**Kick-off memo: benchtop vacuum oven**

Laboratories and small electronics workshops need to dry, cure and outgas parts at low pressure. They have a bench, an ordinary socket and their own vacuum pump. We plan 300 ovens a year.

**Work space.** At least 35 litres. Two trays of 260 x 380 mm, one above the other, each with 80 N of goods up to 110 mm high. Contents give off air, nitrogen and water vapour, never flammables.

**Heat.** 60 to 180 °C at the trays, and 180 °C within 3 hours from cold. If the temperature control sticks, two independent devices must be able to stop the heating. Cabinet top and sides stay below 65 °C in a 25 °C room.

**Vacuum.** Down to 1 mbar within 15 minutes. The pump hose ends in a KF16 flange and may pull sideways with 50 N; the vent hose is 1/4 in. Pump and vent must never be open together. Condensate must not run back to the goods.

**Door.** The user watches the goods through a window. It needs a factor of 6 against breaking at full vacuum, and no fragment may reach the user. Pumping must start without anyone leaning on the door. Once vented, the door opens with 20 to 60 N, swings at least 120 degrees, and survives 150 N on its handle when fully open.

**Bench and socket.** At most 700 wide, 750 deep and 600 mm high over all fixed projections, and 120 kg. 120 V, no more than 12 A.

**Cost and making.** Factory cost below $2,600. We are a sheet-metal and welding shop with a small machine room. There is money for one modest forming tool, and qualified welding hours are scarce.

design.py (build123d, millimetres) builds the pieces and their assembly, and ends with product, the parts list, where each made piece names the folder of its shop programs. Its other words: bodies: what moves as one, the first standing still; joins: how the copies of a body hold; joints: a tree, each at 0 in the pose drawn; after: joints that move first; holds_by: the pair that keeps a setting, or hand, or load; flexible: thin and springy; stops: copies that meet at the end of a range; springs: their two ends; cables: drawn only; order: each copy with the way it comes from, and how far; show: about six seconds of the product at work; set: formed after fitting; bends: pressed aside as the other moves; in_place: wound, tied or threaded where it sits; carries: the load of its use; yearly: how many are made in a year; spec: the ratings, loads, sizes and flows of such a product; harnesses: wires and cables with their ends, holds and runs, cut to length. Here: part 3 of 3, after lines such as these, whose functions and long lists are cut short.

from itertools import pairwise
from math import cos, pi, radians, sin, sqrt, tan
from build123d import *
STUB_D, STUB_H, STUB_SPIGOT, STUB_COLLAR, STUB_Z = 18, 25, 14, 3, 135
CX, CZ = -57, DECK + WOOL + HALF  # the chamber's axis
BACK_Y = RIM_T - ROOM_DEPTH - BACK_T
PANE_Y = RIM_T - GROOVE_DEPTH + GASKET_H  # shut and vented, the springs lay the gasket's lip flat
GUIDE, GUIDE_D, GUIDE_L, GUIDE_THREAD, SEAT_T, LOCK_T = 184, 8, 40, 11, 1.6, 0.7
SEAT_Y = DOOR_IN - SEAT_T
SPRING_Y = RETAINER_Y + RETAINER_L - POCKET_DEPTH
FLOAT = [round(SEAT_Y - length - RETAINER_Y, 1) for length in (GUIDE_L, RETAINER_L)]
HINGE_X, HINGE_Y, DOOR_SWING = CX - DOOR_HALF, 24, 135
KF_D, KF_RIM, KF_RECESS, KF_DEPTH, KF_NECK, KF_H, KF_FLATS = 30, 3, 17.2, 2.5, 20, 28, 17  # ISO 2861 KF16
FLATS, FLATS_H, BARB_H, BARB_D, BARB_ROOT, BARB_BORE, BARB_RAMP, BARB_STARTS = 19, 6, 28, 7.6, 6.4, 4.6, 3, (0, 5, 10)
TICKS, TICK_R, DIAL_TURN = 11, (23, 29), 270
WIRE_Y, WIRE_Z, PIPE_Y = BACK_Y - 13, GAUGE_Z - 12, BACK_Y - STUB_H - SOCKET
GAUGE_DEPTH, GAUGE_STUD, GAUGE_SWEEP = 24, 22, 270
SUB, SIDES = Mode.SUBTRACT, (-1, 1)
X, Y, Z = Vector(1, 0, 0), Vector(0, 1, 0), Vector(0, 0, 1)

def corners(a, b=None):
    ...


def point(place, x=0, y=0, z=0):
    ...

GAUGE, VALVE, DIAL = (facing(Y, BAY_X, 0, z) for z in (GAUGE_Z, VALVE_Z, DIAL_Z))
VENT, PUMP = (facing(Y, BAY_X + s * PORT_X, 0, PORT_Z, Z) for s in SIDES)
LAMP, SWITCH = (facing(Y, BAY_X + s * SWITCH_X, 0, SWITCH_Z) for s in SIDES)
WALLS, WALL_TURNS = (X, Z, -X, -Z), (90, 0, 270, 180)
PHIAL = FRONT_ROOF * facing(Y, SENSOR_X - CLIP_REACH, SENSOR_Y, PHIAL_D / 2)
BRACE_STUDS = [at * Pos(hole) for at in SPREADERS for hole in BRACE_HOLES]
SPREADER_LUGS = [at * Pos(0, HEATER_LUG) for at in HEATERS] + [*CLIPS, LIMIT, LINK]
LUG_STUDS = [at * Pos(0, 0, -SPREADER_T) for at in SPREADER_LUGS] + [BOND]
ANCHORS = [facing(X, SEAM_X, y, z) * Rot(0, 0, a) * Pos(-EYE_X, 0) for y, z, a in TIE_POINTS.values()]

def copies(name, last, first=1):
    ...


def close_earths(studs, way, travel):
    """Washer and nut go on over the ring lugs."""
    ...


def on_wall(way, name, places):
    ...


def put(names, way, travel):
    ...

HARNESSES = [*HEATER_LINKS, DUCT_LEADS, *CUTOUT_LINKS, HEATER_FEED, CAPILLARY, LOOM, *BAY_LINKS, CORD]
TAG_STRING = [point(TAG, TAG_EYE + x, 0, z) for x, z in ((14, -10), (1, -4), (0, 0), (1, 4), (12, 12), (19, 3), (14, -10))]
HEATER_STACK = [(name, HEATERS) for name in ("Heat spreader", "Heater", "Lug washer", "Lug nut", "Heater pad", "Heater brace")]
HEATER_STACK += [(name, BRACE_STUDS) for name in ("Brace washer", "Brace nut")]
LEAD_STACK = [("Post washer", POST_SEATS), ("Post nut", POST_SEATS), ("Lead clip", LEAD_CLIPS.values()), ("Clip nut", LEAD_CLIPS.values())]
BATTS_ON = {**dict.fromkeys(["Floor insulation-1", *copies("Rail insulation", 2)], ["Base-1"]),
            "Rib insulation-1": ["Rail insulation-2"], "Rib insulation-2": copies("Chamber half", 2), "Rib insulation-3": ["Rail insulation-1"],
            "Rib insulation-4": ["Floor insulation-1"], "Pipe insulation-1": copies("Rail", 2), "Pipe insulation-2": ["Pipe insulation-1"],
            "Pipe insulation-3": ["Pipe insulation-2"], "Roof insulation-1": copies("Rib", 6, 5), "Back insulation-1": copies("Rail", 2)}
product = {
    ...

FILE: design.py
    "joins": [
        ["Chamber half-1", "Chamber half-2", "weld"],  # TIG, ground flush inside
        *[[end, half, "weld"] for end in ("Chamber back-1", "Chamber rim-1") for half in copies("Chamber half", 2)],
        ["Port stub-1", "Chamber back-1", "weld"],
        *[[f"Rib-{i}", "Chamber half-1", "weld"] for i in (1, 2, 5, 6, 7, 8)],  # TIG stitches
        *[[rib, "Chamber half-2", "weld"] for rib in copies("Rib", 6)],
        *[[rail, rib, "weld"] for rail in copies("Rail", 2) for rib in copies("Rib", 2)],
        *[["Lead duct-1", rib, "weld"] for rib in copies("Rib", 8, 7)],
        *[[f"{name}-{i}", "Chamber half-1" if point(at).X > CX else "Chamber half-2", "weld"]  # capacitor discharge
          for name, places in (("Brace stud", BRACE_STUDS), ("Lug stud", SPREADER_LUGS)) for i, at in enumerate(places, 1)],
        ["Lug stud-13", "Chamber back-1", "weld"],
        ["Gasket-1", "Chamber rim-1", "snap"], ["Frame seal-1", "Front frame-1", "snap"],
        *[[f"Rack-{i}", f"Chamber half-{i}", "rests"] for i in (1, 2)],
        *[[nut, "Front frame-1", "press"] for nut in ["Catch nut-1", *copies("Bracket nut", 4)]],
        *[[nut, "Door-1", "press"] for nut in copies("Shield nut", 4) + copies("Leaf nut", 4) + copies("Rest stud", 2)],
        *[[f"{name}-{i}", f"Hinge bracket-{i}", "press"] for name in ("Hinge pin", "Stop pin") for i in (1, 2)],
        *[[f"Hinge bush-{i}", f"Hinge leaf-{i}", "press"] for i in (1, 2)],
        *[[f"Earth stud-{i}", f"{sheet}-1", "press"]
          for i, sheet in enumerate((*["Base"] * 4, "Partition", "Control panel", "Hood", "Rear panel", "Front frame"), 1)],
        *[[stud, "Partition-1", "press"] for stud in copies("Anchor stud", len(ANCHORS))],
        ["Thermometer-1", "Shelf-2", "rests"],
        *[[f"{end}-{i}", f"Tube loop-{i}", "crimp"] for end in ("Elbow", "Tube nut") for i in (1, 2)],  # each crimp is a ferrule swaged by its nut
        *[[end, "Tube loop-3", "crimp"] for end in ("Tee-1", "Connector-1")],
        *[[end, "Suction tube-1", "crimp"] for end in ("Tee-1", "Union elbow-1")], ["Union elbow-1", "Port stub-1", "crimp"],
        *[[clip, "Sensor phial-1", "clamp"] for clip in copies("Phial clip", 2)],
        *[[name, under, "rests"] for name, unders in BATTS_ON.items() for under in unders],
        ["Switch-1", "Control panel-1", "snap"], ["Lamp-1", "Control panel-1", "snap"],
        *[[clip, f"Fuse-{i}", "clamp"] for clip, i in zip(copies("Fuse clip", 4), (1, 2, 2, 1))],
    ],
    "joints": [
        {"name": "door", "type": "hinge", "on": "cabinet", "moves": "door", "at": [HINGE_X, HINGE_Y, CZ], "axis": Z, "range": [0, DOOR_SWING],
         "holds_by": ["Catch magnet-1", "Door-1"]},
        {"name": "float", "type": "slide", "on": "door", "moves": "pane", "at": [CX, PANE_Y, CZ], "axis": Y, "range": FLOAT,
         "after": {"door": 30}},  # with the door shut, the pane lies on the gasket
        {"name": "valve", "type": "hinge", "on": "cabinet", "moves": "valve", "at": point(VALVE), "axis": Y, "range": [-90, 90],
         "holds_by": ["Valve ball-1", "Valve-1"]},  # vent, closed, evacuate; the unit has its own end stops
        {"name": "dial", "type": "hinge", "on": "cabinet", "moves": "dial", "at": point(DIAL), "axis": -Y, "range": [0, DIAL_TURN],
         "holds_by": ["Thermostat spindle-1", "Thermostat-1"]},
        {"name": "power", "type": "hinge", "on": "cabinet", "moves": "rocker", "at": point(SWITCH), "axis": X, "range": [0, 20],
         "holds_by": ["Rocker-1", "Switch-1"]},
        {"name": "needle", "type": "hinge", "on": "cabinet", "moves": "needle", "at": point(GAUGE), "axis": Y, "range": [0, GAUGE_SWEEP], "holds_by": "load"},
    ],
    "stops": [
        {"joint": "door", "at": 0, "between": ["Door-1", "Catch magnet-1"]},
        {"joint": "door", "at": DOOR_SWING, "between": ["Hinge leaf-1", "Stop pin-1"]},
        {"joint": "float", "at": FLOAT[0], "between": ["Pane retainer-1", "Shoulder screw-1"]},
        {"joint": "float", "at": FLOAT[1], "between": ["Pane retainer-1", "Seat washer-1"]},
    ],
    "bends": [["Gasket-1", "Pane-1"]],
    "springs": [{"copy": name, "from": ["pane", [CX + x, SPRING_Y, CZ + z]], "to": ["door", [CX + x, SEAT_Y, CZ + z]]}
                for name, (x, z) in zip(copies("Pane spring", 4), corners(GUIDE))],
    "harnesses": HARNESSES,
    "cables": [{"d": 2, "finish": "white plastic", "through": [["cabinet", at] for at in TAG_STRING]}],
    "order": [
        {"group": "chamber", "steps": [
            {"put": ["Chamber half-1"]}, put("Chamber half-2", -X, 30), put("Chamber back-1", -Y, 30), put("Chamber rim-1", Y, 30),
            put("Port stub-1", -Y, 30), put(copies("Rib", 2), -Z, 30), put(copies("Rib", 4, 3), -X, 30), put(copies("Rib", 6, 5), Z, 30),
            put(copies("Rib", 8, 7), X, 30), put(copies("Rail", 2), -Z, 30), put("Lead duct-1", Z, 30),
            *[put(on_wall(way, "Brace stud", BRACE_STUDS) + on_wall(way, "Lug stud", LUG_STUDS), way, 100) for way in (*WALLS, -Y)],
            *[put(on_wall(way, name, places), way, 80) for way in WALLS for name, places in HEATER_STACK],
            put(["Limit thermostat-1", "Thermal fuse-1"], Z, 40), put(copies("Lug washer", 12, 11), Z, 40), put(copies("Lug nut", 12, 11), Z, 40),
            put(["Union elbow-1", "Lug washer-13"], -Y, 120), put("Earth top washer-10", -Y, 120), put("Lug nut-13", -Y, 120),
            *[put(on_wall(way, name, places), way, 80) for way in WALLS for name, places in LEAD_STACK]]},
        {"put": ["Base-1"]}, put(copies("Earth stud", 4), -Z, 20), put(copies("Foot", 4), -Z, 20), put(copies("Foot nut", 4), Z, 30),
        put(["Floor insulation-1", *copies("Rail insulation", 2)], Z, 30), put(copies("Rail spacer", 4), Z, 70),
        put("@chamber", Z, 100), put(copies("Rail washer", 2) + copies("Slide washer", 2), -Z, 70), put(copies("Rail bolt", 4), -Z, 70),
        put("Rib insulation-4", X, 400), *[put(name, way, 220) for name, way in zip(copies("Rib insulation", 3), WALLS)],
        *[{"put": [f"Side insulation-{i}"], "path": [20 * Z, 100 * s * X]} for i, s in enumerate(SIDES, 1)],
        *[put(name, -Y, 120) for name in copies("Pipe insulation", 3)],
        {"group": "partition", "steps": [
            {"put": ["Partition-1"]}, put(["Earth stud-5", *copies("Anchor stud", len(ANCHORS))], -X, 30),
            *[put(copies(name, len(ANCHORS)), X, 30) for name in ("Tie anchor", "Anchor nut")],
            put(copies("Grommet", 2), X, 30), put(copies("Terminal block", 2), X, 30),
            put(["Fuse block-1", *copies("Fuse clip", 4)], X, 30), put(copies("Block screw", 6), X, 30), put(copies("Fuse", 2), X, 30)]},
        put("@partition", Z, 500), put(copies("Floor screw", 3), -Z, 40),
        {"group": "frame", "steps": [
            {"put": ["Front frame-1"]}, put(["Catch nut-1", *copies("Bracket nut", 4)], -Y, 10),
            put("Earth stud-9", Y, 20), put("Catch post-1", Y, 10), put("Catch magnet-1", Y, 10), put("Catch screw-1", Y, 60), put("Frame seal-1", Y, 60)]},
        put("@frame", Y, 40), put(copies("Front screw", 6), Y, 60), put("Earth washer-9", -Y, 20), *close_earths([9], -Y, 20),
        {"group": "valve", "steps": [{"put": ["Valve-1", "Valve ball-1"]}, put("Elbow-1", -X, 20), put("Elbow-2", X, 20), put("Connector-1", -Y, 20)]},
        {"group": "controls", "steps": [
            {"put": ["Control panel-1"]}, put("Earth stud-6", Y, 20), put(["Gauge-1", "Gauge needle-1", "Gauge glass-1"], Y, 50), put("Gauge clamp-1", -Y, 50),
            put(copies("Thumb nut", 2), -Y, 30), put("Tee-1", -Y, 30), put("@valve", -Y, 110), put("Valve nut-1", Y, 30),
            put("Valve lever-1", Y, 30), put("Set screw-1", -X, 60), put(["Pump flange-1", "Vent barb-1"], Y, 70),
            put(copies("Bulkhead nut", 2), -Y, 90), put(copies("Tube nut", 2), -Y, 60), put(copies("Tube loop", 3), -Y, 60),
            put(["Thermostat-1", "Thermostat spindle-1"], -Y, 100), put(copies("Dial screw", 2), Y, 50), put("Knob-1", Y, 30),
            put("Set screw-2", X + Z, 30), put(["Switch-1", "Rocker-1"], Y, 70), put("Lamp-1", Y, 70)]},
        put("@controls", Y, 130), put(copies("Front screw", 8, 7), Y, 60), put("Suction tube-1", X, 360),
        {"put": ["Sensor phial-1"], "path": [30 * Z, (0, WIRE_Y - point(PHIAL).Y, 0), (0, 0, WIRE_Z - point(PHIAL).Z - 30), 340 * X]},  # through the leads' grommet
        put(copies("Phial clip", 2), Z, 90), put(copies("Lug washer", 10, 9), Z, 90), put(copies("Lug nut", 10, 9), Z, 90),
        put(copies("Earth washer", 4), Z, 20), put("Earth washer-5", X, 130), *close_earths([5], X, 130),
        put("Earth washer-6", -Y, 20), *close_earths([6], -Y, 20), *close_earths([1, 2, 3, 4], Z, 20),
        {"group": "hood", "steps": [{"put": ["Hood-1"]}, put("Earth stud-7", X, 20)]},
        put("Roof insulation-1", Z, 100), put("Pipe insulation-4", -Y, 120),
        put("Back insulation-1", -Y, 120), put("@hood", Z, 500), put(copies("Front screw", 19, 9), Y, 60),
        put("Earth washer-7", -X, 20), *close_earths([7], -X, 20),  # through the open rear
        {"group": "rear", "steps": [  # the panel stands behind the cabinet, within reach of its earth lead
            {"put": ["Rear panel-1"]}, put(["Earth stud-8", "Cord gland-1"], -Y, 20), put(["Earth washer-8", "Gland nut-1"], Y, 20), *close_earths([8], Y, 20)]},
        put("@rear", -Y, 20), put(copies("Rear screw", 14), -Y, 40), put("Gasket-1", Y, 50),
        {"group": "shelves", "steps": [
            {"put": ["Rack-1"]}, put(copies("Shelf", 2), -X, 30), put(copies("Rivet", 6), X, 20), put("Rack-2", -X, 150), put(copies("Rivet", 12, 7), -X, 20)]},
        put("@shelves", Y, 500), put("Thermometer-1", Y, 130),
        {"group": "window", "steps": [
            {"put": ["Pane-1"]}, *[put(name, [x, 0, z], 30) for name, (x, z) in zip(copies("Pane retainer", 4), corners(1))],
            put(copies("Pane spring", 4), Y, 20), put(copies("Seat washer", 4), Y, 20)]},
        *[{"group": f"leaf {i}", "steps": [{"put": [f"Hinge leaf-{i}"]}, put(f"Hinge bush-{i}", s * Z, 25)]} for i, s in enumerate(SIDES, 1)],
        *[{"group": f"pivot {i}", "steps": [{"put": [f"Hinge bracket-{i}"]}, put([f"Hinge pin-{i}", f"Stop pin-{i}"], s * Z, 25)]}
          for i, s in enumerate(SIDES, 1)],
        {"group": "door", "steps": [
            {"put": ["Door-1"]}, put(copies("Shield nut", 4), -Y, 50), put(copies("Leaf nut", 2), Z, 10), put(copies("Leaf nut", 4, 3), -Z, 10),
            put(copies("Rest stud", 2), -Z, 20), put(copies("Pane rest", 2), Z, 20),
            put("Door handle-1", Y, 10), put(copies("Handle washer", 2), -Y, 60), put(copies("Handle screw", 2), -Y, 60),
            put("@leaf 1", -Z, 10), put(copies("Leaf washer", 2), -Z, 30), put(copies("Leaf bolt", 2), -Z, 30),
            put("@leaf 2", Z, 10), put(copies("Leaf washer", 4, 3), Z, 30), put(copies("Leaf bolt", 4, 3), Z, 30),
            put("@window", -Y, 50), put(copies("Shoulder screw", 4), -Y, 60), put(copies("Dome washer", 4), Y, 50), put(copies("Dome nut", 4), Y, 50),
            put("Shield-1", Y, 50), put(copies("Shield washer", 4), Y, 50), put(copies("Shield screw", 4), Y, 60),
            put("@pivot 1", -Z, 20), put("@pivot 2", Z, 20)]},
        put("@door", Y, 80), put(copies("Bracket washer", 4), Y, 100), put(copies("Bracket screw", 4), Y, 110),  # the door stands shut on a setting block
        put(["Plug-1", "Cord tag-1"], -Y, 50), {"put": ["Cord tie-1"], "in_place": "tied"},  # the plug is wired on once the cord has passed the gland
    ],
    "show": [
        {"move": {"door": 110}, "seconds": 1.4}, {"move": {"door": 0}, "seconds": 1.4},
        {"move": {"valve": 90}, "seconds": 0.5}, {"move": {"needle": 265}, "seconds": 0.9},
        {"move": {"valve": 0, "power": 20}, "seconds": 0.5}, {"move": {"dial": 190}, "seconds": 0.7}, {"light": True, "seconds": 0.8},
    ],
    "carries": [{"on": [name], "newtons": 100} for name in copies("Shelf", 2)],
    "spec": {
        "volts": 120, "watts": 1200, "ip": 20, "range_c": [45, 200], "bake_c": 200, "mbar": 1, "grams": 90000,
        "hot": {name: 275 for name in copies("Heater", 8) + copies("Heater pad", 8)},
        "vacuum": [*copies("Chamber half", 2), "Chamber back-1", "Chamber rim-1", "Pane-1", "Port stub-1", "Suction tube-1",
                   *copies("Tube loop", 3), "Pump flange-1"],  # gasket, fittings, valve and gauge close the rest
        "loads": [{"in": "Chamber half-1", "bar": 1}],  # it presses from outside
        "meets": ["air", "N2", "water vapour"],
        "mates": [["Pump flange-1", "KF16 flange", point(PUMP, z=KF_H), Y], ["Vent barb-1", "hose barb 1/4 in", point(VENT, z=BARB_H), Y],
                  ["Valve-1", "1/4 NPT"]],
        "flows": [{"of": "air", "bar": 1, "in": [CX, BACK_Y, CZ + STUB_Z], "out": point(PUMP, z=KF_H - 6), "open": {"valve": 90}, "shut": {"valve": 0}, "bore": 7},
                  {"of": "air", "bar": 1, "in": point(VENT, z=BARB_H - 3), "out": [CX, BACK_Y, CZ + STUB_Z], "open": {"valve": -90}, "shut": {"valve": 0}, "bore": 4}],
    },
}
